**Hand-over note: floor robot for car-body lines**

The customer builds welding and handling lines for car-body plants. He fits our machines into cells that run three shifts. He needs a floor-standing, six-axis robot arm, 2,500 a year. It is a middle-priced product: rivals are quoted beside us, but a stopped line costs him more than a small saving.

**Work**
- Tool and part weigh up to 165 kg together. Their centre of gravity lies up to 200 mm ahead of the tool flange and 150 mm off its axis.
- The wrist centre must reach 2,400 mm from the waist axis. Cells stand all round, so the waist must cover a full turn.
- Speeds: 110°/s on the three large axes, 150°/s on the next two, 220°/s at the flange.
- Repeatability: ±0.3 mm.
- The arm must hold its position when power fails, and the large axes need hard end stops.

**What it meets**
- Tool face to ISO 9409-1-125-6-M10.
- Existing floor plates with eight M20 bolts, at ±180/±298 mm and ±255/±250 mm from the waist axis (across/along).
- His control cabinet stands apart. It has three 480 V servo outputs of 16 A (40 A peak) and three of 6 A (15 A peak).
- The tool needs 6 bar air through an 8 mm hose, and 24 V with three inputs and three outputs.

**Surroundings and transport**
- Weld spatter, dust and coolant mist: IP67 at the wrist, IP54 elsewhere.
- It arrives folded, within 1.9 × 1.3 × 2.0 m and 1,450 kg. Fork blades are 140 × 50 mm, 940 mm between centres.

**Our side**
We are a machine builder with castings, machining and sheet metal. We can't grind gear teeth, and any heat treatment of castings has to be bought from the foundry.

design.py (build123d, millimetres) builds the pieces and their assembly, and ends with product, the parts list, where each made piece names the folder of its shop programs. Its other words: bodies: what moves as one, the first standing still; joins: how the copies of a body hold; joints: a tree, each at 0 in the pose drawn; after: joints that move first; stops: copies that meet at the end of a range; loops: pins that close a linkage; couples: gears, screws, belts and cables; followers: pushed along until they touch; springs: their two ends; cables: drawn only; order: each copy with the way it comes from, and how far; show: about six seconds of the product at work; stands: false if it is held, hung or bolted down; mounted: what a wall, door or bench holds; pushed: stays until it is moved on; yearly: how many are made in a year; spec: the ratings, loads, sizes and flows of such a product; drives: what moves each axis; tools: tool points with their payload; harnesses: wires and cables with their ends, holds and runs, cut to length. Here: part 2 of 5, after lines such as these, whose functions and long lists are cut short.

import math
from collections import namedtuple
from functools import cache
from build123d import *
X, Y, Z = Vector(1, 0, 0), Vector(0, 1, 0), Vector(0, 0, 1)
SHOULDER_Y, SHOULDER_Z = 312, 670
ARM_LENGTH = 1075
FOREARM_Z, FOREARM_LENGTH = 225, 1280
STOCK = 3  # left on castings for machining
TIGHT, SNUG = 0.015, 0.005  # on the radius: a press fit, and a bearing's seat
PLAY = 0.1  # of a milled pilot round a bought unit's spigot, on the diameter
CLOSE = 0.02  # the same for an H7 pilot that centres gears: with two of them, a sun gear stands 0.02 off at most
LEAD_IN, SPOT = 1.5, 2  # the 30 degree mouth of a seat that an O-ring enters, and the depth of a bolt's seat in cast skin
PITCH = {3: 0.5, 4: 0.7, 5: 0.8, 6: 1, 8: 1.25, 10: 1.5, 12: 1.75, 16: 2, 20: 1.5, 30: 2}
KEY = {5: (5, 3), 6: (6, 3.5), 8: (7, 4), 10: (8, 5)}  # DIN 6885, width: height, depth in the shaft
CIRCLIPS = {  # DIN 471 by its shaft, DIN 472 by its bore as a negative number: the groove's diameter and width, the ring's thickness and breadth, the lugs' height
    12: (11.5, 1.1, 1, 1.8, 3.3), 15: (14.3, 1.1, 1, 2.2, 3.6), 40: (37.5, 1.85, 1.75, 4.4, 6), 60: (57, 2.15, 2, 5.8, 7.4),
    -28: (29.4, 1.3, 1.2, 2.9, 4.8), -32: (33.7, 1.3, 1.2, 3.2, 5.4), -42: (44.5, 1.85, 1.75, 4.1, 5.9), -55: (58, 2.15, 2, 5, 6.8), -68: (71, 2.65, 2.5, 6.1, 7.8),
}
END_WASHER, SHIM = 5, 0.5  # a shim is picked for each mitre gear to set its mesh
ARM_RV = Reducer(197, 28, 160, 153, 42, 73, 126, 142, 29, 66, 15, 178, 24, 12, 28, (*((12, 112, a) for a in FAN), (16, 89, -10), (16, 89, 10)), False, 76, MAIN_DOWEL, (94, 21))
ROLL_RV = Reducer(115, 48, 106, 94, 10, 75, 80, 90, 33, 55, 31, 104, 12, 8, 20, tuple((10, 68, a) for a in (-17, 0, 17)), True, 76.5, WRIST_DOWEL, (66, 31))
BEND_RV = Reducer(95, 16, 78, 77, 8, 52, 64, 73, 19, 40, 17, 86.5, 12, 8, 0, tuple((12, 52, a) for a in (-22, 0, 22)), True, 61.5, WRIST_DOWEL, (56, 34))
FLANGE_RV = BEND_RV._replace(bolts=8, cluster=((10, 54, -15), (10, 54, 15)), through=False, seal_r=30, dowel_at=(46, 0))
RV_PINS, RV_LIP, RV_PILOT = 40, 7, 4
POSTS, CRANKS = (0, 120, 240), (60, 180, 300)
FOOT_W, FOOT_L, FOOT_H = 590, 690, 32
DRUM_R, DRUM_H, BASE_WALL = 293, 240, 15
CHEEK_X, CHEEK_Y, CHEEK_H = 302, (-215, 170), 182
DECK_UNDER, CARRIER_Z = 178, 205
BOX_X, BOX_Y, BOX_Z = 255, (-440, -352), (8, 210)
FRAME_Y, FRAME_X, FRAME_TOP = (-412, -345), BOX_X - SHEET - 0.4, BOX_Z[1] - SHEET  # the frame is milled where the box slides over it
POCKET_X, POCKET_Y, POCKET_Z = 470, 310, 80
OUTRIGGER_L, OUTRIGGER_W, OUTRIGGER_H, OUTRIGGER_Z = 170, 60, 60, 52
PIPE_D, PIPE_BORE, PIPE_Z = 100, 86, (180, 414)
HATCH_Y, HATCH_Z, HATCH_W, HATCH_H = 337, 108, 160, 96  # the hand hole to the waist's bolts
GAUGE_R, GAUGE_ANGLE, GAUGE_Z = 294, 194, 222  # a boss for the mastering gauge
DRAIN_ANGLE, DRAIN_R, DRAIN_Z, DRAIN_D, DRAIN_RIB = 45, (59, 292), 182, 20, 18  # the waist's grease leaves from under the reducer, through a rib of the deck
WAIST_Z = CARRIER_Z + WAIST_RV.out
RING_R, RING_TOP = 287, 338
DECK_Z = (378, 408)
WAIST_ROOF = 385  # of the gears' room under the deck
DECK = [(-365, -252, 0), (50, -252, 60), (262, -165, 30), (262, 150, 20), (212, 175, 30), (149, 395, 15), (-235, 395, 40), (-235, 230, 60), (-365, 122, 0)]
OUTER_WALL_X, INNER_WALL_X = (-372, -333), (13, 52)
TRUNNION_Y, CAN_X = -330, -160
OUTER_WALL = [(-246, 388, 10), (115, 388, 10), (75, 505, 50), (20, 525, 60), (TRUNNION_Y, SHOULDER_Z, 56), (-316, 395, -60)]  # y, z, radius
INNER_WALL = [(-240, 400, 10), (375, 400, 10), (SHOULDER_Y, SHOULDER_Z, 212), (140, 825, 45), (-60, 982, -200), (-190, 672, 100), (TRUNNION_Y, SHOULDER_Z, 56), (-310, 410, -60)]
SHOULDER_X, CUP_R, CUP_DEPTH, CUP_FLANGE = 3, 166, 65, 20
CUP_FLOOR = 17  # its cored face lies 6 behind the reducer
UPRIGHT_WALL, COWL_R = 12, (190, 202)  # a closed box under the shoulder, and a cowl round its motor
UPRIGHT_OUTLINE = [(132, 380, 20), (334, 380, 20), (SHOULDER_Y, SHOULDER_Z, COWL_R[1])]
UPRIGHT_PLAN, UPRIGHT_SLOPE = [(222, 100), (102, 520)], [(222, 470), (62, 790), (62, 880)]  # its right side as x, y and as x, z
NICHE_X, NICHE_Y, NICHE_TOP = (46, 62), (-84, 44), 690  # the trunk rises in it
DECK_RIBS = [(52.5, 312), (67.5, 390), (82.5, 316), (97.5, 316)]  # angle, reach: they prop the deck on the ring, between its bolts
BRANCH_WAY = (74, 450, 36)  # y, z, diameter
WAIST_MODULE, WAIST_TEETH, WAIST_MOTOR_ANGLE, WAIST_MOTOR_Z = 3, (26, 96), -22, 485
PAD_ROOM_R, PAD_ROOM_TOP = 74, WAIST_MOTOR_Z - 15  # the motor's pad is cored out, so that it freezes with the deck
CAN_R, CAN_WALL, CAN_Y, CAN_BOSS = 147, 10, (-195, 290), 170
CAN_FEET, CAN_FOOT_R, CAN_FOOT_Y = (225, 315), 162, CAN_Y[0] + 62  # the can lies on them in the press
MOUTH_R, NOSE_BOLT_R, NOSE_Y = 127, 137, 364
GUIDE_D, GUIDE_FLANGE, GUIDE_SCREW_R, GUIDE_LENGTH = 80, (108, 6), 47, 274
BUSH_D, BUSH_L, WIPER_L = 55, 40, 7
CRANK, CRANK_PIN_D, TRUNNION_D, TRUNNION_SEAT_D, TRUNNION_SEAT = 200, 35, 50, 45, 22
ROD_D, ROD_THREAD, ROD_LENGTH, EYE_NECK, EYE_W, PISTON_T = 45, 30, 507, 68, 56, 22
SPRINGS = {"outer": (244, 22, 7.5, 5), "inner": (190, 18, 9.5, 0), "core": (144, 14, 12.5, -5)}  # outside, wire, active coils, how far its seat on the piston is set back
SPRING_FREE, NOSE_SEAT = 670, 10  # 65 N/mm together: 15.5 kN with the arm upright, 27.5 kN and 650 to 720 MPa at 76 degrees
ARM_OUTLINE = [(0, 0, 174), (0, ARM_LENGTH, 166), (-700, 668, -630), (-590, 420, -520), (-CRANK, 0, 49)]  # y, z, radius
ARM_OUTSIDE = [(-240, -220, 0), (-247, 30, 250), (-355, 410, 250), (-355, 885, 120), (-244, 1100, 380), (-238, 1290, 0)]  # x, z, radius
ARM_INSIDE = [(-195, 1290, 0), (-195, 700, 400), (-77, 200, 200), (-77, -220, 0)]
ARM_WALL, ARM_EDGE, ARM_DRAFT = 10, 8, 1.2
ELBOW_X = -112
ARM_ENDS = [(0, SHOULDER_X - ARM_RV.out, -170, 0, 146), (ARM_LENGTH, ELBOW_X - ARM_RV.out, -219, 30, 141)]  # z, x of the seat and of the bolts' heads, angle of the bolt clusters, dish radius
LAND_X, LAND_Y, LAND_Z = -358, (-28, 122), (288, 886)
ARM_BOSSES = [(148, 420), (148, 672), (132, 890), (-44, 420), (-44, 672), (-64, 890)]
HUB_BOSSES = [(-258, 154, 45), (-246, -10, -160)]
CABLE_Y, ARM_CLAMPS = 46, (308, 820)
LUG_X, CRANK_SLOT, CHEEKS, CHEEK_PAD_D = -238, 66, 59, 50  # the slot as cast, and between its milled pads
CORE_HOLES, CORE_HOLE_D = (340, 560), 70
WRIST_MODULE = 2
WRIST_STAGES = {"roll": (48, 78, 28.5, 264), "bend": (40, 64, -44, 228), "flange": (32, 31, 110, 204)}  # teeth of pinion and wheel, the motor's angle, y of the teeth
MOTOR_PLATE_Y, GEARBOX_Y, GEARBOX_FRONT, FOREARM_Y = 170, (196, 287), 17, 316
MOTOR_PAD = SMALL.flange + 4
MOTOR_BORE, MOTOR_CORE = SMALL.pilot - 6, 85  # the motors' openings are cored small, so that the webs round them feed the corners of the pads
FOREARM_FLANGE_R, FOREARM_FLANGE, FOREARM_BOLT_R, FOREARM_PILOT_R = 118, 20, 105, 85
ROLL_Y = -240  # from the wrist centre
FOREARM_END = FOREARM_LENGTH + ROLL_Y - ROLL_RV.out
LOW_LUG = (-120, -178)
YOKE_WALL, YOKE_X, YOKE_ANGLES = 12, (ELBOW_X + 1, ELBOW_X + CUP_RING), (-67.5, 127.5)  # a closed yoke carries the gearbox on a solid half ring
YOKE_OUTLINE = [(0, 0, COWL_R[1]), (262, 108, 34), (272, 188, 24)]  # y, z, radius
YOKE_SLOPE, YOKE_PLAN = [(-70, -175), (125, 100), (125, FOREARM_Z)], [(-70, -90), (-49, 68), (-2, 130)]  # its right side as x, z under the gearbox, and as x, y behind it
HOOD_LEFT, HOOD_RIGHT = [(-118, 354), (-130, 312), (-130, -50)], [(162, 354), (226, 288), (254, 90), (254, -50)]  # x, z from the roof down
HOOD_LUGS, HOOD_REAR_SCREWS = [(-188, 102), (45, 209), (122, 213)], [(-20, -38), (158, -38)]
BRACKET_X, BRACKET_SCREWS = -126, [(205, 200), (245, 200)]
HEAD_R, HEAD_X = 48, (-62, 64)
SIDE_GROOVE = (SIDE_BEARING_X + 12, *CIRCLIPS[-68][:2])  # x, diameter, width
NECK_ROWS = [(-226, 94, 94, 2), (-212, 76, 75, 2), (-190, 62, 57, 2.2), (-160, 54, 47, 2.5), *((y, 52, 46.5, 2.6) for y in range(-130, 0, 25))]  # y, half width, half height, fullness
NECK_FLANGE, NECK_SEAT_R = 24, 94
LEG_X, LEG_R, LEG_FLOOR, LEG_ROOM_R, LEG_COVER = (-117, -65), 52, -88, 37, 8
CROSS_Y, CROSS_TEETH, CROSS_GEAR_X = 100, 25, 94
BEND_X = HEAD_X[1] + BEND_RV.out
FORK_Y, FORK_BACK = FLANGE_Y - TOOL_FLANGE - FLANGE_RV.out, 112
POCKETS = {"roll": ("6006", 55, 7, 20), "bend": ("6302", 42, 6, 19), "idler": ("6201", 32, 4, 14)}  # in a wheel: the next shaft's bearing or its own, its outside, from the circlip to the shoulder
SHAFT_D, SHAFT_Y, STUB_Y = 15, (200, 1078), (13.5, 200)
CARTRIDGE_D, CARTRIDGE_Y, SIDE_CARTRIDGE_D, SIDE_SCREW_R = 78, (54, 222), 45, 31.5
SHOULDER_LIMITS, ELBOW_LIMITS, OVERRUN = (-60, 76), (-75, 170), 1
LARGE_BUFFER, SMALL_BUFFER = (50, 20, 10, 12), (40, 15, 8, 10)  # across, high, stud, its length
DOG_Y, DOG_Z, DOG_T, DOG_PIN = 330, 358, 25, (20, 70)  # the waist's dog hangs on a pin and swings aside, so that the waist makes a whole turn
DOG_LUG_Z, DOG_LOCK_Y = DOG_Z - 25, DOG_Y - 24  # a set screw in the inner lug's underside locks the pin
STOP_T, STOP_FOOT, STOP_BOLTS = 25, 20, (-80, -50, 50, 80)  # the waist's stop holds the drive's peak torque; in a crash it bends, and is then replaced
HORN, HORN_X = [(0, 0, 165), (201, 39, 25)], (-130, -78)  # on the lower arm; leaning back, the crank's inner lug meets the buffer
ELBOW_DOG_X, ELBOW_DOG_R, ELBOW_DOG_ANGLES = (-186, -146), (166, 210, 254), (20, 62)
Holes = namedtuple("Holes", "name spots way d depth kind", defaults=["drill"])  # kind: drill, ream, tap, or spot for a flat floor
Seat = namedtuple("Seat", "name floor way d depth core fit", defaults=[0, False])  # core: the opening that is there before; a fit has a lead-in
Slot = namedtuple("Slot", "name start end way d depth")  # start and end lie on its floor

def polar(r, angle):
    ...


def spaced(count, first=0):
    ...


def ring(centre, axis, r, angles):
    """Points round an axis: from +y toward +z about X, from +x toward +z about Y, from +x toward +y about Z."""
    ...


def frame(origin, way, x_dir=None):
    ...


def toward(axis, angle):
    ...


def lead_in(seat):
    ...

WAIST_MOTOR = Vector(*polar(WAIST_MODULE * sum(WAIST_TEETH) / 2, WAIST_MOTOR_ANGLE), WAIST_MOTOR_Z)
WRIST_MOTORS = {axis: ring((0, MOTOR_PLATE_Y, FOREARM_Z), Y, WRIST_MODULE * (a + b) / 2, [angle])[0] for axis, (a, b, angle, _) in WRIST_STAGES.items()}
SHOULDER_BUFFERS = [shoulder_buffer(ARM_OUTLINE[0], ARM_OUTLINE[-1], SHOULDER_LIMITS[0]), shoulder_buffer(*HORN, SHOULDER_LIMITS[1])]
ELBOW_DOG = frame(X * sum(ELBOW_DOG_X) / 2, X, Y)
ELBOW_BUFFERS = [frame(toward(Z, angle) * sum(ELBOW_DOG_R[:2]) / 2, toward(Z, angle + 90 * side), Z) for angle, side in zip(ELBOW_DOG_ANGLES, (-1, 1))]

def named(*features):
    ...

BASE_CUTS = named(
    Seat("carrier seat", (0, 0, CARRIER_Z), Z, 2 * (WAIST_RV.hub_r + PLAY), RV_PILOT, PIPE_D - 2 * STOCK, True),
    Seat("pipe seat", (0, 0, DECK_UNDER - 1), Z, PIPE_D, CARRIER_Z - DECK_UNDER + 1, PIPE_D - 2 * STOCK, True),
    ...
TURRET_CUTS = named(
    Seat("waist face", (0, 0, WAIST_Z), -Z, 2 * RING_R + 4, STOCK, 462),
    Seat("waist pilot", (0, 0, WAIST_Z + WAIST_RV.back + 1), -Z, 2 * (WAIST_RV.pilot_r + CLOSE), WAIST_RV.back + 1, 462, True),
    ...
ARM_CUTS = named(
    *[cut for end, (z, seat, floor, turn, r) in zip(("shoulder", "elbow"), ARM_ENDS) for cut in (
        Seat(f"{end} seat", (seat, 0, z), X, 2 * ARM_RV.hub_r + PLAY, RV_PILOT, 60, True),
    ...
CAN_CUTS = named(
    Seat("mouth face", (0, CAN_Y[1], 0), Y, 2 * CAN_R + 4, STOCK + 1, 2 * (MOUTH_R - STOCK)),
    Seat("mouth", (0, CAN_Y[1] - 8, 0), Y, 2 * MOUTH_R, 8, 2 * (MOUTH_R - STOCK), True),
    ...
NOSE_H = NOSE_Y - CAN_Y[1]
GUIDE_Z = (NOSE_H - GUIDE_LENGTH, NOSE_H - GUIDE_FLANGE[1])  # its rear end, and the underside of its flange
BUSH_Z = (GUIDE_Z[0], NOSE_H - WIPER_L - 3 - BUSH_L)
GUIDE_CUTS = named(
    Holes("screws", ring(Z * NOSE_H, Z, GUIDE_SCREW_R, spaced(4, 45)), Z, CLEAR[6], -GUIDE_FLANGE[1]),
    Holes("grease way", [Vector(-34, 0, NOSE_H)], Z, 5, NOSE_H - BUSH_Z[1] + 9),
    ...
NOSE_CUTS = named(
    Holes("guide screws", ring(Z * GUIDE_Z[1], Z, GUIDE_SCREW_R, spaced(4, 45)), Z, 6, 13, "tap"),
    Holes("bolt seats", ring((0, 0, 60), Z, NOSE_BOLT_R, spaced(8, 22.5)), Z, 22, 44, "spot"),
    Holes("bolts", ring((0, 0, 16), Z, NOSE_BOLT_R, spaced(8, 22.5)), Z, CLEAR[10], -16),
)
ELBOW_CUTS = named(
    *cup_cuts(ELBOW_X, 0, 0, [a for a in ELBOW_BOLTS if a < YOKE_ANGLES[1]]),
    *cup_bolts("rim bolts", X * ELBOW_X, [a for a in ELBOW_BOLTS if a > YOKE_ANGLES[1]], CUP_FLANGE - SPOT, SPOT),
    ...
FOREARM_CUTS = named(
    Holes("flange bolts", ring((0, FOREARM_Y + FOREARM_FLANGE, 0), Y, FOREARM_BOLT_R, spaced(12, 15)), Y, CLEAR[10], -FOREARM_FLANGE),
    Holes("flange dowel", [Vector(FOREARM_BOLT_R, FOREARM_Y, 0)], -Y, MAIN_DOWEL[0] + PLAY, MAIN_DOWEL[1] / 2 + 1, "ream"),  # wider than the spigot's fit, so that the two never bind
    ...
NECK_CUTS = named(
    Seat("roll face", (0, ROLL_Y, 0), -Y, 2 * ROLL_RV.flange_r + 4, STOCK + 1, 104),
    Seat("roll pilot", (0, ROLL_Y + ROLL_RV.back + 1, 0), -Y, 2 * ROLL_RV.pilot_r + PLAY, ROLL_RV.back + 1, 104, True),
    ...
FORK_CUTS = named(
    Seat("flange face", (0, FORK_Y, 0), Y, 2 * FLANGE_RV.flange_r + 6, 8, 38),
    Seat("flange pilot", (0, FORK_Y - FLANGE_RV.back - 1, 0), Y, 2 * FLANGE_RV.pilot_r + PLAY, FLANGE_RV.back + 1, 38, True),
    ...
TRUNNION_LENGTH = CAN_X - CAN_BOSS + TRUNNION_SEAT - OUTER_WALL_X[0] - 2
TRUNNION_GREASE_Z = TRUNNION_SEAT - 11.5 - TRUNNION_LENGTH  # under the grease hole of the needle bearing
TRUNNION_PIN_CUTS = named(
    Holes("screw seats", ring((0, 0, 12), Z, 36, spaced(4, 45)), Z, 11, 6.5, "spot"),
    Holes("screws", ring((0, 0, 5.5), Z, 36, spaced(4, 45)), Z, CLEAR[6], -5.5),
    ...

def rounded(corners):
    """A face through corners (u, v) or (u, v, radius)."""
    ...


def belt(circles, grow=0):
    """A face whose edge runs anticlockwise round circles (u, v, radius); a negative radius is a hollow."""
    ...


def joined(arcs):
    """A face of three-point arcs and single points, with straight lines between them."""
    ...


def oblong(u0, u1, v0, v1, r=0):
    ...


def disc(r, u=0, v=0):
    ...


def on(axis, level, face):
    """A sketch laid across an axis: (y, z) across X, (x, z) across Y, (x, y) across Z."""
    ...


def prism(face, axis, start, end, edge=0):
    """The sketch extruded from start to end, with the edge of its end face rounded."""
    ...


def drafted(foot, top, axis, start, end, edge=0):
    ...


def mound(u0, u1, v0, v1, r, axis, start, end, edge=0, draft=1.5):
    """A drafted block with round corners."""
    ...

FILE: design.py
def blended(body, r, *others):
    """The body with the others cast on, and a fillet wherever they meet it."""
    whole = body.fuse(*others)
    return whole.fillet(r, new_edges(body, *others, combined=whole))


def rod(start, way, d, length):
    return Solid.make_cylinder(d / 2, length, Plane(origin=start, z_dir=way))


def spun(profile, origin=(0, 0, 0), way=Z):
    """A body of revolution from corners (radius, height) or (radius, height, fillet)."""
    return frame(origin, way) * Solid.revolve(Plane.XZ * rounded(profile), 360, Axis.Z)


def cut(*tools):
    add(list(tools), mode=Mode.SUBTRACT)


def tap_drill(d):
    return {8: 6.8, 12: 10.2}.get(d, d - PITCH[d])


def machine(features):
    """Takes the seats, slots and holes out of the part that is being built."""
    holes = []
    for f in features.values():
        if isinstance(f, Seat):
            r, mouth = f.d / 2, f.depth + 0.5
            rim = [(r, f.depth - lead_in(f)), (r + (lead_in(f) + 0.5) * math.tan(math.radians(30)), mouth)] if f.fit else [(r, mouth)]
            cut(spun([(0, 0), (r, 0), *rim, (0, mouth)], f.floor, f.way))
        elif isinstance(f, Slot):
            run = Vector(f.end) - Vector(f.start)
            cut(frame(f.start, f.way, run) * prism(belt([(0, 0, f.d / 2), (run.length, 0, f.d / 2)]), Z, 0, f.depth + 0.5))
        else:
            r, deep = f.d / 2, abs(f.depth) + 0.5 * (f.depth < 0)
            profile = [(0, 0.5), (r, 0.5), (r, -deep), (0, -deep)]
            if f.depth > 0 and f.kind in ("tap", "ream"):
                core, past = (tap_drill(f.d) / 2, 3 * PITCH[f.d]) if f.kind == "tap" else (r - 0.04, 1)
                profile[3:] = [(core, -deep), (core, -deep - past), (0, -deep - past - core * math.tan(math.radians(31)))]
            elif f.depth > 0 and f.kind == "drill":
                profile[3] = (0, -deep - r * math.tan(math.radians(31)))
            tools = [spun(profile, spot, f.way) for spot in f.spots]
            cut(*tools) if f.kind == "spot" else holes.extend(tools)
    if holes:
        cut(*holes)


def turned(profile, features=None):
    with BuildPart() as piece:
        with BuildSketch(Plane.XZ):
            add(rounded(profile))
        revolve(axis=Axis.Z)
        machine(features or {})
    return piece.part


# Bent sheet: a panel carries flaps, each a panel again, whose +y points away from the bend.
Panel = namedtuple("Panel", "outline holes flaps", defaults=[(), ()])  # a hole is (x, y, d) or a list of corners
Flap = namedtuple("Flap", "at way span angle panel")


def panel_face(panel):
    holes = [rounded(hole) if isinstance(hole, list) else disc(hole[2] / 2, *hole[:2]) for hole in panel.holes]
    return rounded(panel.outline).cut(*holes).faces()[0] if holes else rounded(panel.outline)


def folds(panel, t, place):
    """The flats and bends of a panel; the inside radius is one thickness."""
    yield place * Solid.extrude(panel_face(panel), Z * t)
    for flap in panel.flaps:
        root = place * Pos(*flap.at) * Rot(0, 0, flap.way - 90)
        centre = 2 * t if flap.angle > 0 else -t
        yield root * Solid.revolve(on(Y, 0, rounded(oblong(*flap.span, 0, t))), abs(flap.angle), Axis((0, 0, centre), X * flap.angle))
        yield from folds(flap.panel, t, root * Pos(0, 0, centre) * Rot(flap.angle, 0, 0) * Pos(0, 0, -centre))


def folded(panel, t):
    with BuildPart() as sheet:
        add(list(folds(panel, t, Location())))
    return sheet.part


def lip(at, way, x0, x1, length, angle, holes=(), flaps=()):
    r = 0 if flaps else 4
    return Flap(at, way, (x0, x1), angle, Panel([(x0, 0), (x1, 0), (x1, length, r), (x0, length, r)], holes, flaps))


def hat(width, height, length, pitch, hole, t, offset=0):
    """A saddle over width by height with two feet; the underside of its crown is on z = 0."""
    reach = (pitch - width) / 2 - 2 * t
    leg = lambda side: lip((side * (width / 2 - t), 0), 90 - 90 * side, -length / 2, length / 2, height - 3 * t, -90, flaps=[
        lip((0, height - 3 * t), 90, -length / 2, length / 2, reach + 11, 90, [(-side * offset, reach, hole)])])
    return Panel(oblong(t - width / 2, width / 2 - t, -length / 2, length / 2), (), [leg(1), leg(-1)])


def flank(module, teeth, r, backlash):
    """Half the angle that an involute tooth of 20 degrees fills at radius r."""
    involute = lambda a: math.tan(a) - a
    base = module * teeth / 2 * math.cos(math.radians(20))
    return math.degrees((math.pi / 2 - backlash / module) / teeth + involute(math.radians(20)) - involute(math.acos(min(base / r, 1))))


# A hobbed and quenched pair has 0.1 of its module: it binds at 0.27 of radial error in the wrist and 0.41 in the waist, where growth, ovality, centres and pilots
# come to 0.25 and 0.30 at worst. The reducers divide it to 1 minute of arc at the tool flange, and 0.05 mm each way at full reach. The gears run in fluid grease, NLGI 00.
BACKLASH, MITRE_BACKLASH = 0.05, 0.04  # off each tooth: a share of the module, and mm for the ground mitre gears


def toothed(module, teeth):
    """A spur gear's outline, with a tooth on +x."""
    root, tip = module * (teeth / 2 - 1.25), module * (teeth / 2 + 1)
    low = max(root, module * teeth / 2 * math.cos(math.radians(20)))
    arcs = []
    for middle in spaced(teeth):
        spot = lambda r, side: Vector(polar(r, middle + side * flank(module, teeth, r, BACKLASH * module)))
        radii = (low, (2 * low + tip) / 3, tip)
        arcs += [(spot(root, -1),), tuple(spot(r, -1) for r in radii), tuple(spot(r, 1) for r in radii[::-1]), (spot(root, 1),)]
    return joined(arcs)


def keyway_top(bore, width):
    return bore / 2 + KEY[width][0] - KEY[width][1] + 0.3


def keyway(bore, width, start, end):
    return prism(rounded(oblong(0, keyway_top(bore, width), -width / 2, width / 2)), Z, start, end)


def keyseats(d, width, length, *middles):
    floor = d / 2 - KEY[width][1]
    return named(*[Slot(f"keyseat {k + 1}", (floor, 0, z - (length - width) / 2), (floor, 0, z + (length - width) / 2), X, width, KEY[width][1] + 0.5) for k, z in enumerate(middles)])


# ---- Castings: the outer body, the room that the cores leave, and the machining
@cache
def base_body():
    with BuildPart() as body:
        add(mound(-CHEEK_X, CHEEK_X, *CHEEK_Y, 16, Z, -STOCK, CHEEK_H, 6))
        cut(prism(rounded([(-70, CHEEK_H + 5), (-50, CHEEK_H - 10, 8), (-5, CHEEK_H - 10, 8), (15, CHEEK_H + 5)]), X, -CHEEK_X, 0))
        add(mound(-FOOT_W / 2, FOOT_W / 2, -FOOT_L / 2, FOOT_L / 2, 25, Z, -STOCK, FOOT_H, 5))
        add(spun([(0, -STOCK), (DRUM_R, -STOCK), (DRUM_R - 5, DRUM_H, 12), (245, DRUM_H, 3), (243, 200, 5), (211, 200, 3), (210, CARRIER_Z + RV_PILOT), (0, CARRIER_Z + RV_PILOT)]))
        add(mound(-125, 125, 200, 335, 20, Z, 10, 190, 8))  # bay of the hand hole
        add(prism(rounded(oblong(-HATCH_W / 2 - 20, HATCH_W / 2 + 20, 20, HATCH_Z + HATCH_H / 2 + 14, 8)), Y, HATCH_Y - 12, HATCH_Y))
        add(mound(-140, 140, FRAME_Y[1] - 8, -200, 14, Z, 10, 198, 8))  # cable tunnel
        add(Rot(0, 0, GAUGE_ANGLE) * mound(270, GAUGE_R + 1, -20, 20, 5, Z, CHEEK_H - 12, DRUM_H - 4, 3))
        add(Rot(0, 0, DRAIN_ANGLE) * mound(270, DRAIN_R[1] + 4.5, -24, 24, 8, Z, 10, DRAIN_Z + 20, 2))
        add(mound(-104, 104, FRAME_Y[1] - 6, STOP_T / 2 + 2 - DOG_Y, 5, Z, 190, FRAME_TOP + STOCK))  # pad of the waist's stop
        add(prism(rounded(oblong(-FRAME_X - STOCK, FRAME_X + STOCK, -STOCK, FRAME_TOP + STOCK, 17)), Y, *FRAME_Y))
        for x in (-250, 250):
            for y in (-POCKET_Y, POCKET_Y):
                add(mound(x - 40, x + 40, y - 29, y + 29, 10, Z, 10, OUTRIGGER_Z))
    return body.part


@cache
def base_room():
    inner = DRUM_R - BASE_WALL
    with BuildPart() as room:
        add(spun([(0, -20), (inner, -20), (inner - 4, DECK_UNDER, 15), (PIPE_D / 2 - STOCK, DECK_UNDER), (PIPE_D / 2 - STOCK, 215), (0, 215)]))
        add(mound(BASE_WALL - CHEEK_X, CHEEK_X - BASE_WALL, CHEEK_Y[0] + BASE_WALL, CHEEK_Y[1] - BASE_WALL, 16, Z, -20, CHEEK_H - BASE_WALL, 6))
        add(mound(-110, 110, 200, 320, 16, Z, -20, 175, 6))
        add(mound(-125, 125, FRAME_Y[1] - 30, -200, 16, Z, -20, 176, 6))
        add(prism(rounded(oblong(BASE_WALL - FRAME_X, FRAME_X - BASE_WALL, 20, FRAME_TOP - BASE_WALL, 8)), Y, FRAME_Y[0] - 10, FRAME_Y[1] - 11, 5))
        add(prism(rounded(oblong(-HATCH_W / 2, HATCH_W / 2, HATCH_Z - HATCH_H / 2, HATCH_Z + HATCH_H / 2, 20)), Y, HATCH_Y - 30, HATCH_Y + 10))
        cut(Rot(0, 0, DRAIN_ANGLE) * mound(PIPE_D / 2 + 2, DRUM_R, -DRAIN_RIB, DRAIN_RIB, 10, Z, DECK_UNDER + 2, DRAIN_Z - DRAIN_RIB, 8))
    return room.part


def make_base():
    with BuildPart() as base:
        add(base_body())
        cut(base_room())
        split(bisect_by=Plane.XY)
        cut(prism(rounded(oblong(-BOX_X - 9, BOX_X + 9, FRAME_Y[0] - 1, STOP_T / 2 + 3 - DOG_Y)), Z, FRAME_TOP, FRAME_TOP + 2 * STOCK))
        machine(BASE_CUTS)
    return base.part


def cup(x, y, z, rim):
    """The flange and cup round a shoulder or elbow reducer."""
    return spun([(0, -STOCK), (rim, -STOCK), (rim + 1, CUP_FLANGE), (CUP_R + 1, CUP_FLANGE), (CUP_R - 1, CUP_DEPTH + STOCK), (0, CUP_DEPTH + STOCK)], (x, y, z), X)


def cup_room(x, y, z):
    r, back = ARM_RV.pilot_r, CUP_DEPTH - CUP_FLOOR
    return spun([(0, -10), (r - STOCK, -10), (r - STOCK, 10), (r + 4, 14), (r + 4, back, 3), (54, back), (54, CUP_DEPTH + 10), (0, CUP_DEPTH + 10)], (x, y, z), X)


def wall(outline, x0, x1):
    solid = prism(belt(outline), X, x0, x1)
    return solid.fillet(5, [edge for face in solid.faces().filter_by(Axis.X) for edge in face.edges()])


def upright(inset=0):
    """Its outside, or with an inset its hollow."""
    plan, slope = ([(x - inset, v) for x, v in line] for line in (UPRIGHT_PLAN, UPRIGHT_SLOPE))
    left, foot = (INNER_WALL_X[0] + 22, DECK_Z[1]) if inset else (INNER_WALL_X[1] - 6, DECK_Z[1] - 6)
    with BuildPart() as box:
        add(prism(belt(UPRIGHT_OUTLINE, -inset), X, left, slope[0][0]))
        add(prism(rounded([(0, plan[0][1]), *plan, (0, plan[-1][1])]), Z, foot, slope[-1][1]), mode=Mode.INTERSECT)
        add(prism(rounded([(0, 0), (slope[0][0], 0), *slope, (0, slope[-1][1])]), Y, 0, plan[-1][1]), mode=Mode.INTERSECT)
        fillet([edge for edge in box.edges() if edge.center().Z > foot + 1 and edge.bounding_box().min.X > left + 1], 4)
        cut(rod((0, SHOULDER_Y, SHOULDER_Z), X, 2 * (COWL_R[0] + inset), slope[0][0]))
    return box.part


@cache
def turret_body():
    mx, my, mz = WAIST_MOTOR
    with BuildPart() as inner:
        add(wall(INNER_WALL, *INNER_WALL_X))
        add(mound(NICHE_Y[0] - 18, NICHE_Y[1] + 18, DECK_Z[0] + 10, NICHE_TOP + 18, 16, X, INNER_WALL_X[1] - 8, NICHE_X[1], 8))
        panel = [(-215, 590, 20), (50, 590, 20), (50, 775, 15), (-40, 745, 150), (-215, 738, 20)]
        cut(prism(rounded(panel), X, 0, INNER_WALL_X[0] + 20, 8))
        cut(prism(rounded(oblong(76, 104, 662, 726, 10)), X, 0, 60))
        cut(prism(rounded(oblong(*NICHE_Y, DECK_Z[0] - 20, NICHE_TOP, 20)), X, 0, NICHE_X[0], 5), rod((0, *BRANCH_WAY[:2]), X, BRANCH_WAY[2], 70))
    with BuildPart() as body:
        add(spun([(0, WAIST_Z - STOCK), (RING_R - 1, WAIST_Z - STOCK), (RING_R, RING_TOP, 6), (250, RING_TOP, 3), (244, DECK_Z[1] - 4, 10), (0, DECK_Z[1] - 4)]))
        add(blended(prism(rounded(DECK), Z, *DECK_Z, 5).fuse(inner.part), 4, upright()))
        add(wall(OUTER_WALL, *OUTER_WALL_X))
        add(cup(SHOULDER_X, SHOULDER_Y, SHOULDER_Z, ARM_RV.flange_r))
        (x, _), (_, z), rear = INNER_WALL_X, DECK_Z, DECK[0][1]
        add([prism(rounded([(x + 2, z - 2), (x + 2, z + 12), (x, z + 12), (x, z, 10), (x - 12, z), (x - 12, z - 2)]), Y, *span) for span in ((-230, -86), (80, 378))])
        add(mound(70, 152, 776, 792, 5, X, x + 2, SHOULDER_X + 1, 3))  # rib from the cup to the panel
        cradle = rounded([(-350, 390), (30, 390), (30, 560), (-55, 466, 90), (-265, 466, 90), (-350, 560)])
        cove = rounded([(-345, rear - 75), (OUTER_WALL_X[1], rear - 75), (OUTER_WALL_X[1], rear, 70), (30, rear), (30, rear + 26), (-345, rear + 26)])
        add(prism(cradle, Y, rear - 80, rear + 30) & prism(cove, Z, DECK_Z[0], SHOULDER_Z) & prism(belt(OUTER_WALL, -2), X, OUTER_WALL_X[0], INNER_WALL_X[1]))
        add(prism(rounded([(-300, 385), (-300, DECK_Z[0] + 1), (-165, 370, 90), (-122, RING_TOP - 3), (-82, RING_TOP - 3), (-82, 385)]), Y, rear, rear + 18))  # arch from the deck to the ring
        add(mound(-185, 30, 422, 460, 6, Y, -240, -280, 3))  # equipment pad
        lug = rounded([(-36, DECK_Z[0] + 5), (-25, DOG_LUG_Z, 22), (25, DOG_LUG_Z, 22), (36, DECK_Z[0] + 5)])
        add([prism(lug, Y, DOG_Y + side * (DOG_T / 2 - 2), DOG_Y + side * reach) for side, reach in ((1, DOG_PIN[1] / 2), (-1, DOG_PIN[1] / 2 + 22))])
        add([place * spun([(0, -42), (30, -42), (27, 0, 2), (0, 0)]) for place in SHOULDER_BUFFERS])
        add(mound(mx - 90, mx + 90, my - 90, my + 90, 30, Z, DECK_Z[0] + 10, mz + STOCK))
        add(spun([(0, 400), (77, 400), (76, 416, 4), (0, 416)]))
        for angle, reach in DECK_RIBS:
            add(Rot(0, 0, angle) * prism(rounded([(238, RING_TOP - 5), (RING_R - 8, RING_TOP - 5), (RING_R - 8, RING_TOP), (reach, DECK_Z[0] + 3), (238, DECK_Z[0] + 3)]), Y, -9, 9))
    return body.part


@cache
def turret_room():
    with BuildPart() as room:
        add(spun([(0, 295), (231, 295), (231, WAIST_ROOF, 6), (54, WAIST_ROOF), (54, 425), (0, 425)]))
        add(spun([(0, 380), (46, 380), (46, 396), (PAD_ROOM_R, 414, 8), (PAD_ROOM_R, PAD_ROOM_TOP, 8), (54, PAD_ROOM_TOP), (54, WAIST_MOTOR_Z + 10), (0, WAIST_MOTOR_Z + 10)], (WAIST_MOTOR.X, WAIST_MOTOR.Y, 0)))
        add([cup_room(SHOULDER_X, SHOULDER_Y, SHOULDER_Z), upright(UPRIGHT_WALL)])
        add([prism(rounded(oblong(x - 22, x + 22, DECK_Z[1], top, 18)), Y, *span) for x, top, span in ((130, 490, (100, 135)), (86, 448, (350, 415)))])  # for the core's prints
        add(prism(rounded([(-215, 440, 20), (-118, 440, 20), (-118, 572, 20), (-285, 572, 20)]), X, INNER_WALL_X[1] + 1, INNER_WALL_X[0] + 19, 8))
        add(rod((OUTER_WALL_X[0] - 5, TRUNNION_Y, SHOULDER_Z), X, TRUNNION_D - 6, 435))
    return room.part


def make_turret():
    with BuildPart() as turret:
        add(turret_body())
        cut(turret_room())
        cut(Pos(WAIST_MOTOR) * prism(rounded(oblong(-92, 92, -92, 92)), Z, 0, 2 * STOCK))
        machine(TURRET_CUTS)
    return turret.part


ARM_PARTING = ARM_ENDS[0][1] + RV_PILOT


def arm_blank(grow=0):
    """The arm's outline, drawn out with its draft."""
    return drafted(belt(ARM_OUTLINE, grow), belt(ARM_OUTLINE, grow - 320 * math.tan(math.radians(ARM_DRAFT))), X, ARM_PARTING, ARM_PARTING - 320)


def core_holes():
    """Where the core's prints pass the slanted inner face."""
    (x0, z0, _), (x1, z1, _) = ARM_INSIDE[2], ARM_INSIDE[1]
    return [frame((x0 + (x1 - x0) * (z - z0) / (z1 - z0), 50, z), (z1 - z0, 0, x0 - x1)) for z in CORE_HOLES]


def dish(z, floor, turn, r):
    """The hollow over a reducer's bolts, with its hub and three ribs left standing."""
    with BuildPart() as hollow:
        add(spun([(0, 10), (28, 10, 3), (31, 13), (r - 6, 13), (r + 5, 190), (0, 190)]))
        pocket = [(*polar(104, -36.5), 24), (0, 0, 127), (*polar(104, 36.5), 24), (*polar(76, 28), 22), (0, 0, -52), (*polar(76, -28), 22)]
        add([Rot(0, 0, a) * drafted(belt(pocket), belt(pocket, 6), Z, 0, 14) for a in POSTS])
    return frame((floor - SPOT, 0, z), -X, (0, *polar(1, turn))) * hollow.part


def sector(r0, r1, start, end):
    arc = lambda r, *angles: tuple(Vector(polar(r, a)) for a in (angles[0], sum(angles) / 2, angles[1]))
    return joined([arc(r1, start, end), arc(r0, end, start)])


def elbow_lugs():
    """Two lugs on the lower arm that the elbow's buffers meet, and the rib that ties them."""
    (d, height, *_), middle = SMALL_BUFFER, sum(ELBOW_DOG_R[:2]) / 2
    turns = [ELBOW_LIMITS[0] - OVERRUN, ELBOW_LIMITS[1] + OVERRUN]
    root = ARM_INSIDE[0][0] - ARM_EDGE - ELBOW_DOG.position.X
    lugs = [Rot(0, 0, turn) * place * prism(rounded(oblong(-d / 2, d / 2, height, height + 26, 3)), X, root, d / 2, 2) for turn, place in zip(turns, ELBOW_BUFFERS)]
    rib = prism(sector(middle - 8, middle + 8, ELBOW_DOG_ANGLES[1] + turns[1] + 10, ELBOW_DOG_ANGLES[0] + turns[0] + 350), Z, root, d / 2 - 4, 3)
    return [Pos(Z * ARM_LENGTH) * ELBOW_DOG * solid for solid in (*lugs, rib)]


@cache
def arm_body():
    with BuildPart() as body:
        add(arm_blank())
        add(prism(rounded(ARM_OUTSIDE + ARM_INSIDE), Y, -300, 300), mode=Mode.INTERSECT)
        broad = [face for face in body.faces() if abs(face.normal_at().X) > 0.8]
        rims = [edge for face in broad for edge in face.edges()]
        fillet([edge for edge in rims if rims.count(edge) == 1], ARM_EDGE)
        add(mound(*LAND_Y, *LAND_Z, 14, X, -300, LAND_X))
        for y, z in ARM_BOSSES:
            add(spun([(0, 0), (16, 0), (14.5, 33, 2), (0, 33)], (LAND_X + 30, y, z), -X))
        add([spun([(0, -12), (8, -12), (7.5, 0, 1), (0, 0)], spot, -X) for spot in HUB_BOSSES])
        add(prism(belt(HORN), X, *HORN_X))
        add(elbow_lugs())
        for z, seat, floor, turn, r in ARM_ENDS:
            add(rod((seat + RV_PILOT, 0, z), -X, 2 * r + 22, 20))
            cut(dish(z, floor, turn, r))
        cut(drafted(rounded(oblong(CABLE_Y - 36, CABLE_Y + 36, 328, 800, 20)), rounded(oblong(CABLE_Y - 28, CABLE_Y + 28, 375, 715, 16)), X, LAND_X - 1, LAND_X + 42))
    return body.part


@cache
def arm_room():
    inside = [(x + ARM_WALL, z, r) for x, z, r in ARM_OUTSIDE] + [(x - ARM_WALL, z, r) for x, z, r in ARM_INSIDE]
    with BuildPart() as room:
        add(arm_blank(-ARM_WALL))
        add(prism(rounded(inside), Y, -300, 300), mode=Mode.INTERSECT)
        add(prism(rounded(oblong(-300, 300, -200, 970)), X, 0, -400), mode=Mode.INTERSECT)
        cut(prism(rounded(oblong(-200, 200, 280, 920)), X, -400, LAND_X + 24))
        cut(mound(CABLE_Y - 46, CABLE_Y + 46, 325, 790, 24, X, -400, LAND_X + 52, 8))
        (_, _, floor, _, _), (elbow, *_) = ARM_ENDS
        cut(spun([(0, 0), (ARM_RV.hub_r, 0), (ARM_RV.hub_r, -floor - 14, 6), (172, -floor - 14, 6), (172, 400), (0, 400)], way=-X), rod(Z * elbow, -X, 316, 400))
        cut(prism(rounded(oblong(-300, -118, -200, 172, 20)), X, 0, -400))
        add([place * rod(Z * 10, -Z, CORE_HOLE_D, 30) for place in core_holes()])
        for z, seat, floor, turn, _ in ARM_ENDS:  # grease rooms: from the carrier's bore, under the land of its O-ring, to the outlet
            add([rod(spot, X, 90, seat - floor - 24) for spot in ring((floor + 16, 0, z), X, 68, [turn + a for a in CRANKS])])
            add(rod((floor + 16, 0, z), X, 140, seat - floor))
        slot = [(-280, -130), (-160, -130), (-160, 60, 30), (-140, 160, 20), (-280, 160)]
        pads = [rod((CAN_X + side * (CHEEKS / 2 - STOCK), -CRANK, 0), X * side, CHEEK_PAD_D, 10) for side in (-1, 1)]
        add(prism(rounded(slot), X, CAN_X - CRANK_SLOT / 2, CAN_X + CRANK_SLOT / 2).cut(*pads))
        add(rod((-60, -CRANK, 0), -X, CRANK_PIN_D - 6, 195))
    return room.part


def make_lower_arm():
    with BuildPart() as arm:
        add(arm_body())
        cut(arm_room())
        machine(ARM_CUTS)
    return arm.part


@cache
def can_body():
    rear, front = CAN_Y
    with BuildPart() as body:
        drum = Rot(0, 45, 0) * spun([(0, rear), (84, rear, 3), (88, rear + 8, 4), (CAN_R, rear + 24, 28), (CAN_R, front + STOCK), (0, front + STOCK)], way=Y)
        add(blended(drum, 16, *(spun([(0, 120), (62, 120), (54, CAN_BOSS + STOCK), (0, CAN_BOSS + STOCK)], way=X * side) for side in (-1, 1))))
        add(spun([(0, 0), (16, 0, 3), (19, 30), (0, 30)], CAN_CUTS["plug"].spots[0], Y))
        for angle in CAN_FEET:
            add(spun([(0, 125), (17, 125), (14, CAN_FOOT_R, 4), (0, CAN_FOOT_R)], Y * CAN_FOOT_Y, toward(Y, angle)))
    return body.part


@cache
def can_room():
    rear, front = CAN_Y
    bore, mouth = CAN_R - CAN_WALL, MOUTH_R - STOCK
    return spun([(0, rear - 10), (48, rear - 10), (48, rear + 22), (85, rear + 22), (105, rear + 40), (bore, rear + 40, 15), (bore, front - 55), (mouth, front - 36), (mouth, front + 10), (0, front + 10)], way=Y)


def make_balancer_can():
    with BuildPart() as can:
        add(can_body())
        cut(can_room())
        machine(CAN_CUTS)
    return can.part


NOSE_CONE = [(CAN_R - 0.5, 18, 6), (98, NOSE_H - 2, 14), (60, NOSE_H)]
NOSE_SOCKET = [(GUIDE_FLANGE[0] / 2 + 1, NOSE_H), (GUIDE_FLANGE[0] / 2 + 1, GUIDE_Z[1]), (GUIDE_D / 2 + 1, GUIDE_Z[1]), (GUIDE_D / 2, GUIDE_Z[1] - 1)]
NOSE_RECESS = [(124, NOSE_SEAT), (124, -3), (124.5, -4)]  # centres the outer spring
NOSE_SPIGOT = [(MOUTH_R - 0.55, -4), (MOUTH_R - 0.05, -3.5), (MOUTH_R - 0.05, 0), (CAN_R, 0)]


def make_balancer_nose():
    return turned([*NOSE_SPIGOT, *NOSE_CONE, *NOSE_SOCKET, (GUIDE_D / 2, NOSE_SEAT), *NOSE_RECESS], NOSE_CUTS)


GUIDE_CORE_D, GUIDE_TAIL_D = BUSH_D - 2 * STOCK, 72


def guide_faces():
    """The rod guide's outside from its tail to its flange, its front bore and its rear bore."""
    (rear, flange), r, bore = GUIDE_Z, GUIDE_D / 2 - CLOSE, BUSH_D / 2
    outside = [(GUIDE_TAIL_D / 2, 0), (r - 1, 0), (r, 2), (r, flange), (GUIDE_FLANGE[0] / 2, flange), (GUIDE_FLANGE[0] / 2, NOSE_H)]
    return outside, *([(bore + 0.5, end), (bore, end + way), (bore, floor), (GUIDE_CORE_D / 2, floor)] for end, way, floor in ((NOSE_H, -1, BUSH_Z[1]), (rear, 1, rear + BUSH_L)))


def make_rod_guide():
    outside, front, rear = guide_faces()
    return turned([(GUIDE_TAIL_D / 2, GUIDE_Z[0]), *outside, *front, *rear[::-1]], GUIDE_CUTS)


def gearbox_outline(motor_r, axis_r):
    return belt([*[(spot.X, spot.Z, motor_r) for spot in map(WRIST_MOTORS.get, ("bend", "roll", "flange"))], (0, FOREARM_Z, axis_r)])


def motor_square(size, corner):
    """A square whose corners are cut off at the radius corner."""
    half, flat = size / 2, corner * math.sqrt(2) - size / 2
    return rounded([tuple(Vector(half, v).rotate(Axis.Z, a))[:2] + (4,) for a in spaced(4) for v in (-flat, flat)])

def gearbox():
    neck = spun([(0, 240), (92, 240), (FOREARM_FLANGE_R, 282, 10), (FOREARM_FLANGE_R, FOREARM_Y + STOCK), (0, FOREARM_Y + STOCK)], (0, 0, FOREARM_Z), Y)
    pads = [prism(Pos(spot.X, spot.Z) * motor_square(MOTOR_PAD, 84), Y, MOTOR_PLATE_Y - STOCK, GEARBOX_Y[0]) for spot in WRIST_MOTORS.values()]
    return prism(gearbox_outline(68, 98), Y, MOTOR_PLATE_Y + 4, GEARBOX_Y[1] + GEARBOX_FRONT, 14).fuse(neck, *pads)


def yoke(inset=0):
    """Its outside, or with an inset its hollow."""
    left, plate = YOKE_X[0] + inset, MOTOR_PLATE_Y + 4 + inset
    slope, plan = ([(x - inset, v) for x, v in line] for line in (YOKE_SLOPE, YOKE_PLAN))
    with BuildPart() as box:
        add(prism(rounded([(left, slope[0][1]), *slope, (left, FOREARM_Z)]), Y, 0, FOREARM_Y))
        cut(prism(rounded(oblong(-10, plate, 0, FOREARM_Z)), X, left, slope[-1][0]))
        add(prism(rounded([(left, plan[0][1]), *plan, (plan[-1][0], plate), (left, plate)]), Z, 0, FOREARM_Z))
        add(prism(belt(YOKE_OUTLINE, -inset) - disc(COWL_R[0] + inset), X, left, slope[-1][0]), mode=Mode.INTERSECT)
    return box.part


@cache
def elbow_body():
    with BuildPart() as body:
        add(yoke())
        add(prism(sector(CUP_R - 6, ARM_RV.flange_r - 0.5, *YOKE_ANGLES), X, *YOKE_X))
        add(prism(sector(ARM_RV.flange_r + 7, ELBOW_DOG_R[2], ELBOW_DOG_ANGLES[0], 50), X, YOKE_X[0] + 8, ELBOW_DOG_X[1] - STOCK))  # pad of the dog
        add(gearbox())
        add(mound(188, 262, 184, 216, 10, X, -70, BRACKET_X))
        add(cup(ELBOW_X, 0, 0, ARM_RV.flange_r))
        for y, z in HOOD_LUGS:
            add(prism(belt([(y, z, 11), (y * 0.76, z * 0.76, 22)]), X, ELBOW_X + 1, ELBOW_X + CUP_FLANGE - 2))
            add(rod((ELBOW_X + 4, y, z), -X, 18, ELBOW_X + 4 - HOOD_LEFT[1][0]))
        add(prism(belt([(*LOW_LUG, 20), (LOW_LUG[0] * 0.8, LOW_LUG[1] * 0.8, 36)]), X, ELBOW_X + CUP_FLANGE - 1, ELBOW_X + 1))
        add(spun([(0, 0), (15, 0), (14, 28, 4), (0, 28)], (ELBOW_X + 4, *LOW_LUG), -X))
    return body.part


@cache
def elbow_room():
    with BuildPart() as room:
        add(yoke(YOKE_WALL))
        add([rod((-55, 232, 62), toward(X, -30), 44, 50), rod((-58, 140, 185), Z, 32, 35)])  # for the core's prints
        cut(gearbox())
        add(cup_room(ELBOW_X, 0, 0))
        add(prism(gearbox_outline(56, 86), Y, *GEARBOX_Y, 2))
        add(rod((0, GEARBOX_Y[1] - 5, FOREARM_Z), Y, 2 * (FOREARM_PILOT_R - STOCK), 45))
        add([rod(spot - Y * 10, Y, MOTOR_CORE, 40) for spot in WRIST_MOTORS.values()])
    return room.part


def make_elbow_housing():
    with BuildPart() as housing:
        add(elbow_body())
        cut(elbow_room())
        split(bisect_by=Plane.YZ.offset(ELBOW_DOG_X[1]))
        with BuildSketch(Plane.XZ.offset(-MOTOR_PLATE_Y)), Locations(*[(spot.X, spot.Z) for spot in WRIST_MOTORS.values()]):
            RectangleRounded(MOTOR_PAD + 2, MOTOR_PAD + 2, 20)
        extrude(amount=2 * STOCK, mode=Mode.SUBTRACT)
        machine(ELBOW_CUTS)
    return housing.part


FOREARM_SKIN = [(94, FOREARM_Y + FOREARM_FLANGE + 4), (85, 375, 120), (75, 780, 500), (75, 880, 70), (94, 926, 18), (94, 942), (98, 944), (98, FOREARM_END + RV_PILOT)]
FOREARM_HOLLOW = [(47, 930), (64, 880, 40), (64, 780), (73, 380, 30), (42, 345)]
FOREARM_BEARING = (95 - 8 * SNUG, FOREARM_Y - 6, FOREARM_Y + 12)  # like the neck's seats it is tight to 60 C, and its ring is trapped on both faces
FOREARM_SPIGOT, FOREARM_SEAL_Y = (68, FOREARM_Y - 24), FOREARM_Y - 5  # inside radius, y of its end: it has entered before the teeth meet, and bears on 15 mm ahead of its O-ring
TUBE_SEAL_Y = FOREARM_END - 22


def forearm_ends():
    """The turned faces at the elbow's end and at the wrist's."""
    seat, start, shoulder = FOREARM_BEARING
    back, pilot, hub = FOREARM_Y + FOREARM_FLANGE, FOREARM_PILOT_R - CLOSE / 2, ROLL_RV.hub_r + PLAY / 2
    inside, tip = FOREARM_SPIGOT
    rear = [(42, shoulder), (seat / 2, shoulder), (seat / 2, start + 0.5), (seat / 2 + 0.5, start), (inside, start), (inside, tip), (pilot - 1, tip), (pilot, tip + 2), (pilot, FOREARM_Y), (FOREARM_FLANGE_R, FOREARM_Y), (FOREARM_FLANGE_R, back), (94, back)]
    front = [(ROLL_RV.hub_r + 0.5, FOREARM_END + RV_PILOT), (hub, FOREARM_END + RV_PILOT - 0.5), (hub, FOREARM_END), (50.5, FOREARM_END), (50, FOREARM_END - 1), (50, TUBE_SEAL_Y), (47, TUBE_SEAL_Y)]
    return rear, front


def make_forearm():
    rear, front = forearm_ends()
    with BuildPart() as forearm:
        add(spun(rear + FOREARM_SKIN + front + FOREARM_HOLLOW, way=Y))
        cut(spun(seal_groove(FOREARM_PILOT_R, FOREARM_SEAL_Y, 2), way=Y))
        machine(FOREARM_CUTS)
    return forearm.part


def oval(y, a, b, n):
    """A section across Y between an ellipse (n = 2) and a rectangle."""
    reach = lambda c, s: (abs(c / a) ** n + abs(s / b) ** n) ** (-1 / n)
    return Wire([Edge.make_spline([Vector(c * reach(c, s), y, s * reach(c, s)) for c, s in (polar(1, t) for t in spaced(24, 90))], periodic=True, parameters=list(range(25)))])


@cache
def neck_body():
    left, right = HEAD_X
    with BuildPart() as body:
        add(Solid.make_loft([oval(*row) for row in NECK_ROWS]))
        add(spun([(0, ROLL_Y - STOCK), (ROLL_RV.flange_r - 1, ROLL_Y - STOCK), (ROLL_RV.flange_r - 1, ROLL_Y + NECK_FLANGE + SPOT, 3), (0, ROLL_Y + NECK_FLANGE + SPOT)], way=Y))
        add(spun([(0, left), (HEAD_R, left, 5), (HEAD_R, 11, 8), (68, 27, 6), (68, right + RV_PILOT), (0, right + RV_PILOT)], way=X))
    return body.part


@cache
def neck_room():
    r = CARTRIDGE_D / 2
    with BuildPart() as room:
        add(spun([(0, -255), (52, -255), (52, -217), (r - STOCK, -217), (r - STOCK, -175), (r + 1, -170), (r + 1, -10), (0, -10)], way=Y))
        add(spun([(0, -73), (28, -73), (28, -38), (41, -26), (41, 39), (35, 45), (35, 80), (0, 80)], way=X))
    return room.part


def make_wrist_neck():
    with BuildPart() as neck:
        add(neck_body())
        cut(neck_room())
        cut(spun(oblong(NECK_SEAT_R, ROLL_RV.flange_r, NECK_FLANGE, NECK_FLANGE + 2 * SPOT), Y * ROLL_Y, Y))
        machine(NECK_CUTS)
        cut(rod(X * SIDE_GROOVE[0], X, *SIDE_GROOVE[1:]))
    return neck.part


@cache
def fork_body():
    seat = BEND_X - BEND_RV.flange
    with BuildPart() as body:
        add(spun([(0, FORK_BACK), (58, FORK_BACK, 20), (97, 132, 5), (97, FORK_Y + STOCK), (0, FORK_Y + STOCK)], way=Y))
        add(prism(belt([(0, 0, LEG_R), (CROSS_Y, 0, LEG_R)]), X, LEG_X[0] - STOCK, LEG_X[1], 8))
        add(spun([(0, -78), (31, -78), (31, 36, 18), (0, 36)], (0, CROSS_Y, 0), X))
        add(spun([(0, 72), (97, 72, 5), (97, seat + STOCK), (0, seat + STOCK)], way=X))
        add(drafted(rounded(oblong(74, 98, -76, 76, 8)), rounded(oblong(56, 88, -42, 42, 8)), Y, 52, 138))
    return body.part


@cache
def fork_room():
    with BuildPart() as room:
        add(prism(belt([(0, 0, LEG_ROOM_R), (CROSS_Y, 0, LEG_ROOM_R)], -STOCK), X, LEG_X[0] - 16, LEG_FLOOR - STOCK))
        add(rod((LEG_FLOOR - 20, 0, 0), X, 39, 50))
        add(spun([(0, -100), (19.5, -100), (19.5, -50), (24, -45), (24, 28, 10), (0, 28)], (0, CROSS_Y, 0), X))
        add(rod((0, CROSS_Y + 8, 0), Y, 38, 60))
        add(rod((0, FORK_Y - FLANGE_RV.back - 1 + STOCK, 0), Y, 2 * (FLANGE_RV.pilot_r - STOCK), 20))
        add(rod((50, 0, 0), X, 2 * (BEND_RV.body_r - STOCK), 65))
        add(rod((50, 0, 0), X, 2 * BEND_RV.body_r + 4, 22.5))
    return room.part


def make_wrist_fork():
    with BuildPart() as fork:
        add(fork_body())
        cut(fork_room())
        machine(FORK_CUTS)
    return fork.part


# ---- Balancer parts, each along z
def make_balancer_rod():
    r, stud = ROD_D / 2 - 0.1, ROD_THREAD / 2  # the chrome and the bush's press fit take half of this play
    end = lambda z, way, length: [(r - 1, z), (stud - 1.5, z), (stud - 1.5, z + way * 5), (stud, z + way * 5), (stud, z + way * (length - 1.5)), (stud - 1.5, z + way * length), (0, z + way * length)]
    return turned([*end(0, -1, 50)[::-1], (r, 1), (r, ROD_LENGTH - 1), *end(ROD_LENGTH, 1, 39)])


def make_piston():
    """Its three steps centre the springs."""
    r, rim, core = MOUTH_R - STOCK - 1.5, -SPRINGS["outer"][3], -SPRINGS["core"][3]
    return turned([(15.1, -PISTON_T), (60, -PISTON_T), (r, rim - 11), (r, rim - 0.5), (r - 0.5, rim), (98, rim), (98, -1), (97, 0), (75, 0), (75, core - 1), (74, core), (56, core), (56, 11), (54, 13), (40, 13), (40, 0), (15.1, 0)])


EYE_R, EYE_BORE = 37, 55
EYE_OUTLINE = [(0, 0, EYE_R), (-24, 4 - EYE_NECK, 4), (24, 4 - EYE_NECK, 4)]
EYE_CUTS = named(
    Seat("bearing", (0, 0, -EYE_W / 2 - 0.5), Z, EYE_BORE - 4 * SNUG, EYE_W + 0.5, 0, True),  # N7
    Holes("rod", [Vector(0, -EYE_NECK, 0)], -Y, ROD_THREAD, -46, "tap"),
    Holes("lock screw", [Vector(0, 20 - EYE_NECK, EYE_W / 2)], Z, 8, -15, "tap"),
)


def make_rod_eye():
    with BuildPart() as eye:
        with BuildSketch():
            add(belt(EYE_OUTLINE))
        extrude(amount=EYE_W / 2, both=True)
        machine(EYE_CUTS)
    return eye.part


def make_rod_bush():
    r, bore = BUSH_D / 2 + 2 * TIGHT, ROD_D / 2
    return turned([(bore + 0.6, 0), (r - 0.6, 0), (r, 1), (r, BUSH_L - 1), (r - 0.6, BUSH_L), (bore + 0.6, BUSH_L), (bore, BUSH_L - 2), (bore, 2)])


CRANK_PIN_LENGTH = -80 - LUG_X - 0.5
CRANK_GREASE_Z = LUG_X - CAN_X  # under the grease hole of the needle bearing
CRANK_PIN_CUTS = named(
    Holes("end screw", [Vector(0, 0, -CRANK_PIN_LENGTH)], -Z, 10, 32, "tap"),
    Holes("rear grease way", [Vector(0, 0, 36 - CRANK_PIN_LENGTH)], -Z, 5, 68),
    Holes("grease way", [Vector(0, 0, 12)], Z, 5, 68),
    Holes("grease", [Vector(0, 0, 12)], Z, 6, 10, "tap"),
    Holes("cross way", [Vector(CRANK_PIN_D / 2, 0, CRANK_GREASE_Z)], X, 3, CRANK_PIN_D / 2),
)


def grease_groove(r, z):
    """Round a pin, so that the inner ring's hole is fed however it stands."""
    return [(r, z - 2), (r - 0.8, z - 2), (r - 0.8, z + 2), (r, z + 2)]


def headed_pin(d, length, head_d, head, *grooves):
    r = d / 2 - 0.025
    return [(0, -length), (r - 1, -length), (r, 2 - length), *(corner for z in grooves for corner in grease_groove(r, z)), (r, 0), (head_d / 2, 0), (head_d / 2, head - 2), (head_d / 2 - 2, head), (0, head)]


CRANK_PIN_PROFILE = headed_pin(CRANK_PIN_D, CRANK_PIN_LENGTH, 58, 12, CRANK_GREASE_Z)
TRUNNION_SEAT_R = (TRUNNION_SEAT_D - CLOSE) / 2  # g6: the springs' load stands on one side of the inner ring, so the pin slides into it
TRUNNION_TIP = [(0, 0), (TRUNNION_SEAT_D / 2 - 0.6, 0), (TRUNNION_SEAT_R, 2), *grease_groove(TRUNNION_SEAT_R, TRUNNION_GREASE_Z + TRUNNION_LENGTH),
                (TRUNNION_SEAT_R, TRUNNION_SEAT), (TRUNNION_D / 2 - 0.025, TRUNNION_SEAT)]
TRUNNION_PIN = [(r, z - TRUNNION_LENGTH) for r, z in TRUNNION_TIP] + headed_pin(TRUNNION_D, TRUNNION_LENGTH, 94, 12)[3:]


def make_trunnion_pin():
    return turned(TRUNNION_PIN, TRUNNION_PIN_CUTS)


def make_crank_pin():
    return turned(CRANK_PIN_PROFILE, CRANK_PIN_CUTS)


def make_crank_spacer():
    """Pressed into the rod's eye: it keeps the needle bearing in the middle, leads grease to it and bears on the lug."""
    bore, r, length = CRANK_PIN_D / 2 + 0.15, EYE_BORE / 2 + 2 * TIGHT, 11
    return turned([(19, 0.5), (24, 0.5), (24, 0), (r - 0.5, 0), (r, 1), (r, length - 0.5), (r - 0.5, length), (bore + 0.5, length), (bore, length - 0.5), (bore, 6), (19, 6)])


def make_cable_pipe():
    (low, high), r, bore = PIPE_Z, PIPE_D / 2, PIPE_BORE / 2
    return turned([(bore + 2, low), (r - 0.6, low), (r + 0.03, low + 2), (r + 0.03, CARRIER_Z), (r + 2, CARRIER_Z), (r + 2, CARRIER_Z + 6), (r, CARRIER_Z + 6), (r, high - 3), (r - 1, high), (bore + 2, high), (bore, high - 2), (bore, low + 2)])


Gear = namedtuple("Gear", "module teeth span profile bore key features", defaults=[0, 0, {}])


def pinion(module, teeth, motor, hub_r, start, width):
    """Measured from the motor's flange. Its ground bore slides over the shaft and key, which spares the motor's bearings; a draw bolt and end washer clamp it against the shaft's shoulder."""
    r, tip, first, end = (motor.shaft + CLOSE) / 2, module * (teeth / 2 + 1), 9, start + width
    recess, floor = motor.shaft / 2 + 5.5, max(end - END_WASHER, motor.reach + 0.5)
    profile = [(r + 0.5, first), (hub_r, first), (hub_r, start), (tip, start), (tip, end - 0.5), (tip - 0.5, end), (recess, end), (recess, floor), (r, floor), (r, first + 0.5)]
    return Gear(module, teeth, (start, end), profile, motor.shaft, motor.key)


def circlip_groove(d, z, over=0):
    floor, width, *_ = CIRCLIPS[d]
    return [(abs(d) / 2 + over, z), (floor / 2, z), (floor / 2, z + width), (abs(d) / 2 + over, z + width)]


def wheel_pocket(axis):
    """From its shoulder to its mouth: a circlip traps the bearing."""
    _, d, start, end = POCKETS[axis]
    return [(d / 2 - SNUG, end), *circlip_groove(-d, start - CIRCLIPS[-d][1], -SNUG)[::-1], (d / 2 - SNUG, 0.5), (d / 2 + 0.5, 0)]


def wheel_r(axis):
    return WRIST_MODULE * (WRIST_STAGES[axis][1] / 2 + 1)


HUB_R = SHAFT_D / 2 + SNUG - TIGHT  # of the bores that are pressed on the ground shafts
CENTRE_R, CROSS_R = WAIST_MODULE * (WAIST_TEETH[1] / 2 + 1), WRIST_MODULE * (CROSS_TEETH / 2 + 1)
IDLER_SPAN = (POCKETS["idler"][2], POCKETS["idler"][3] + 2)
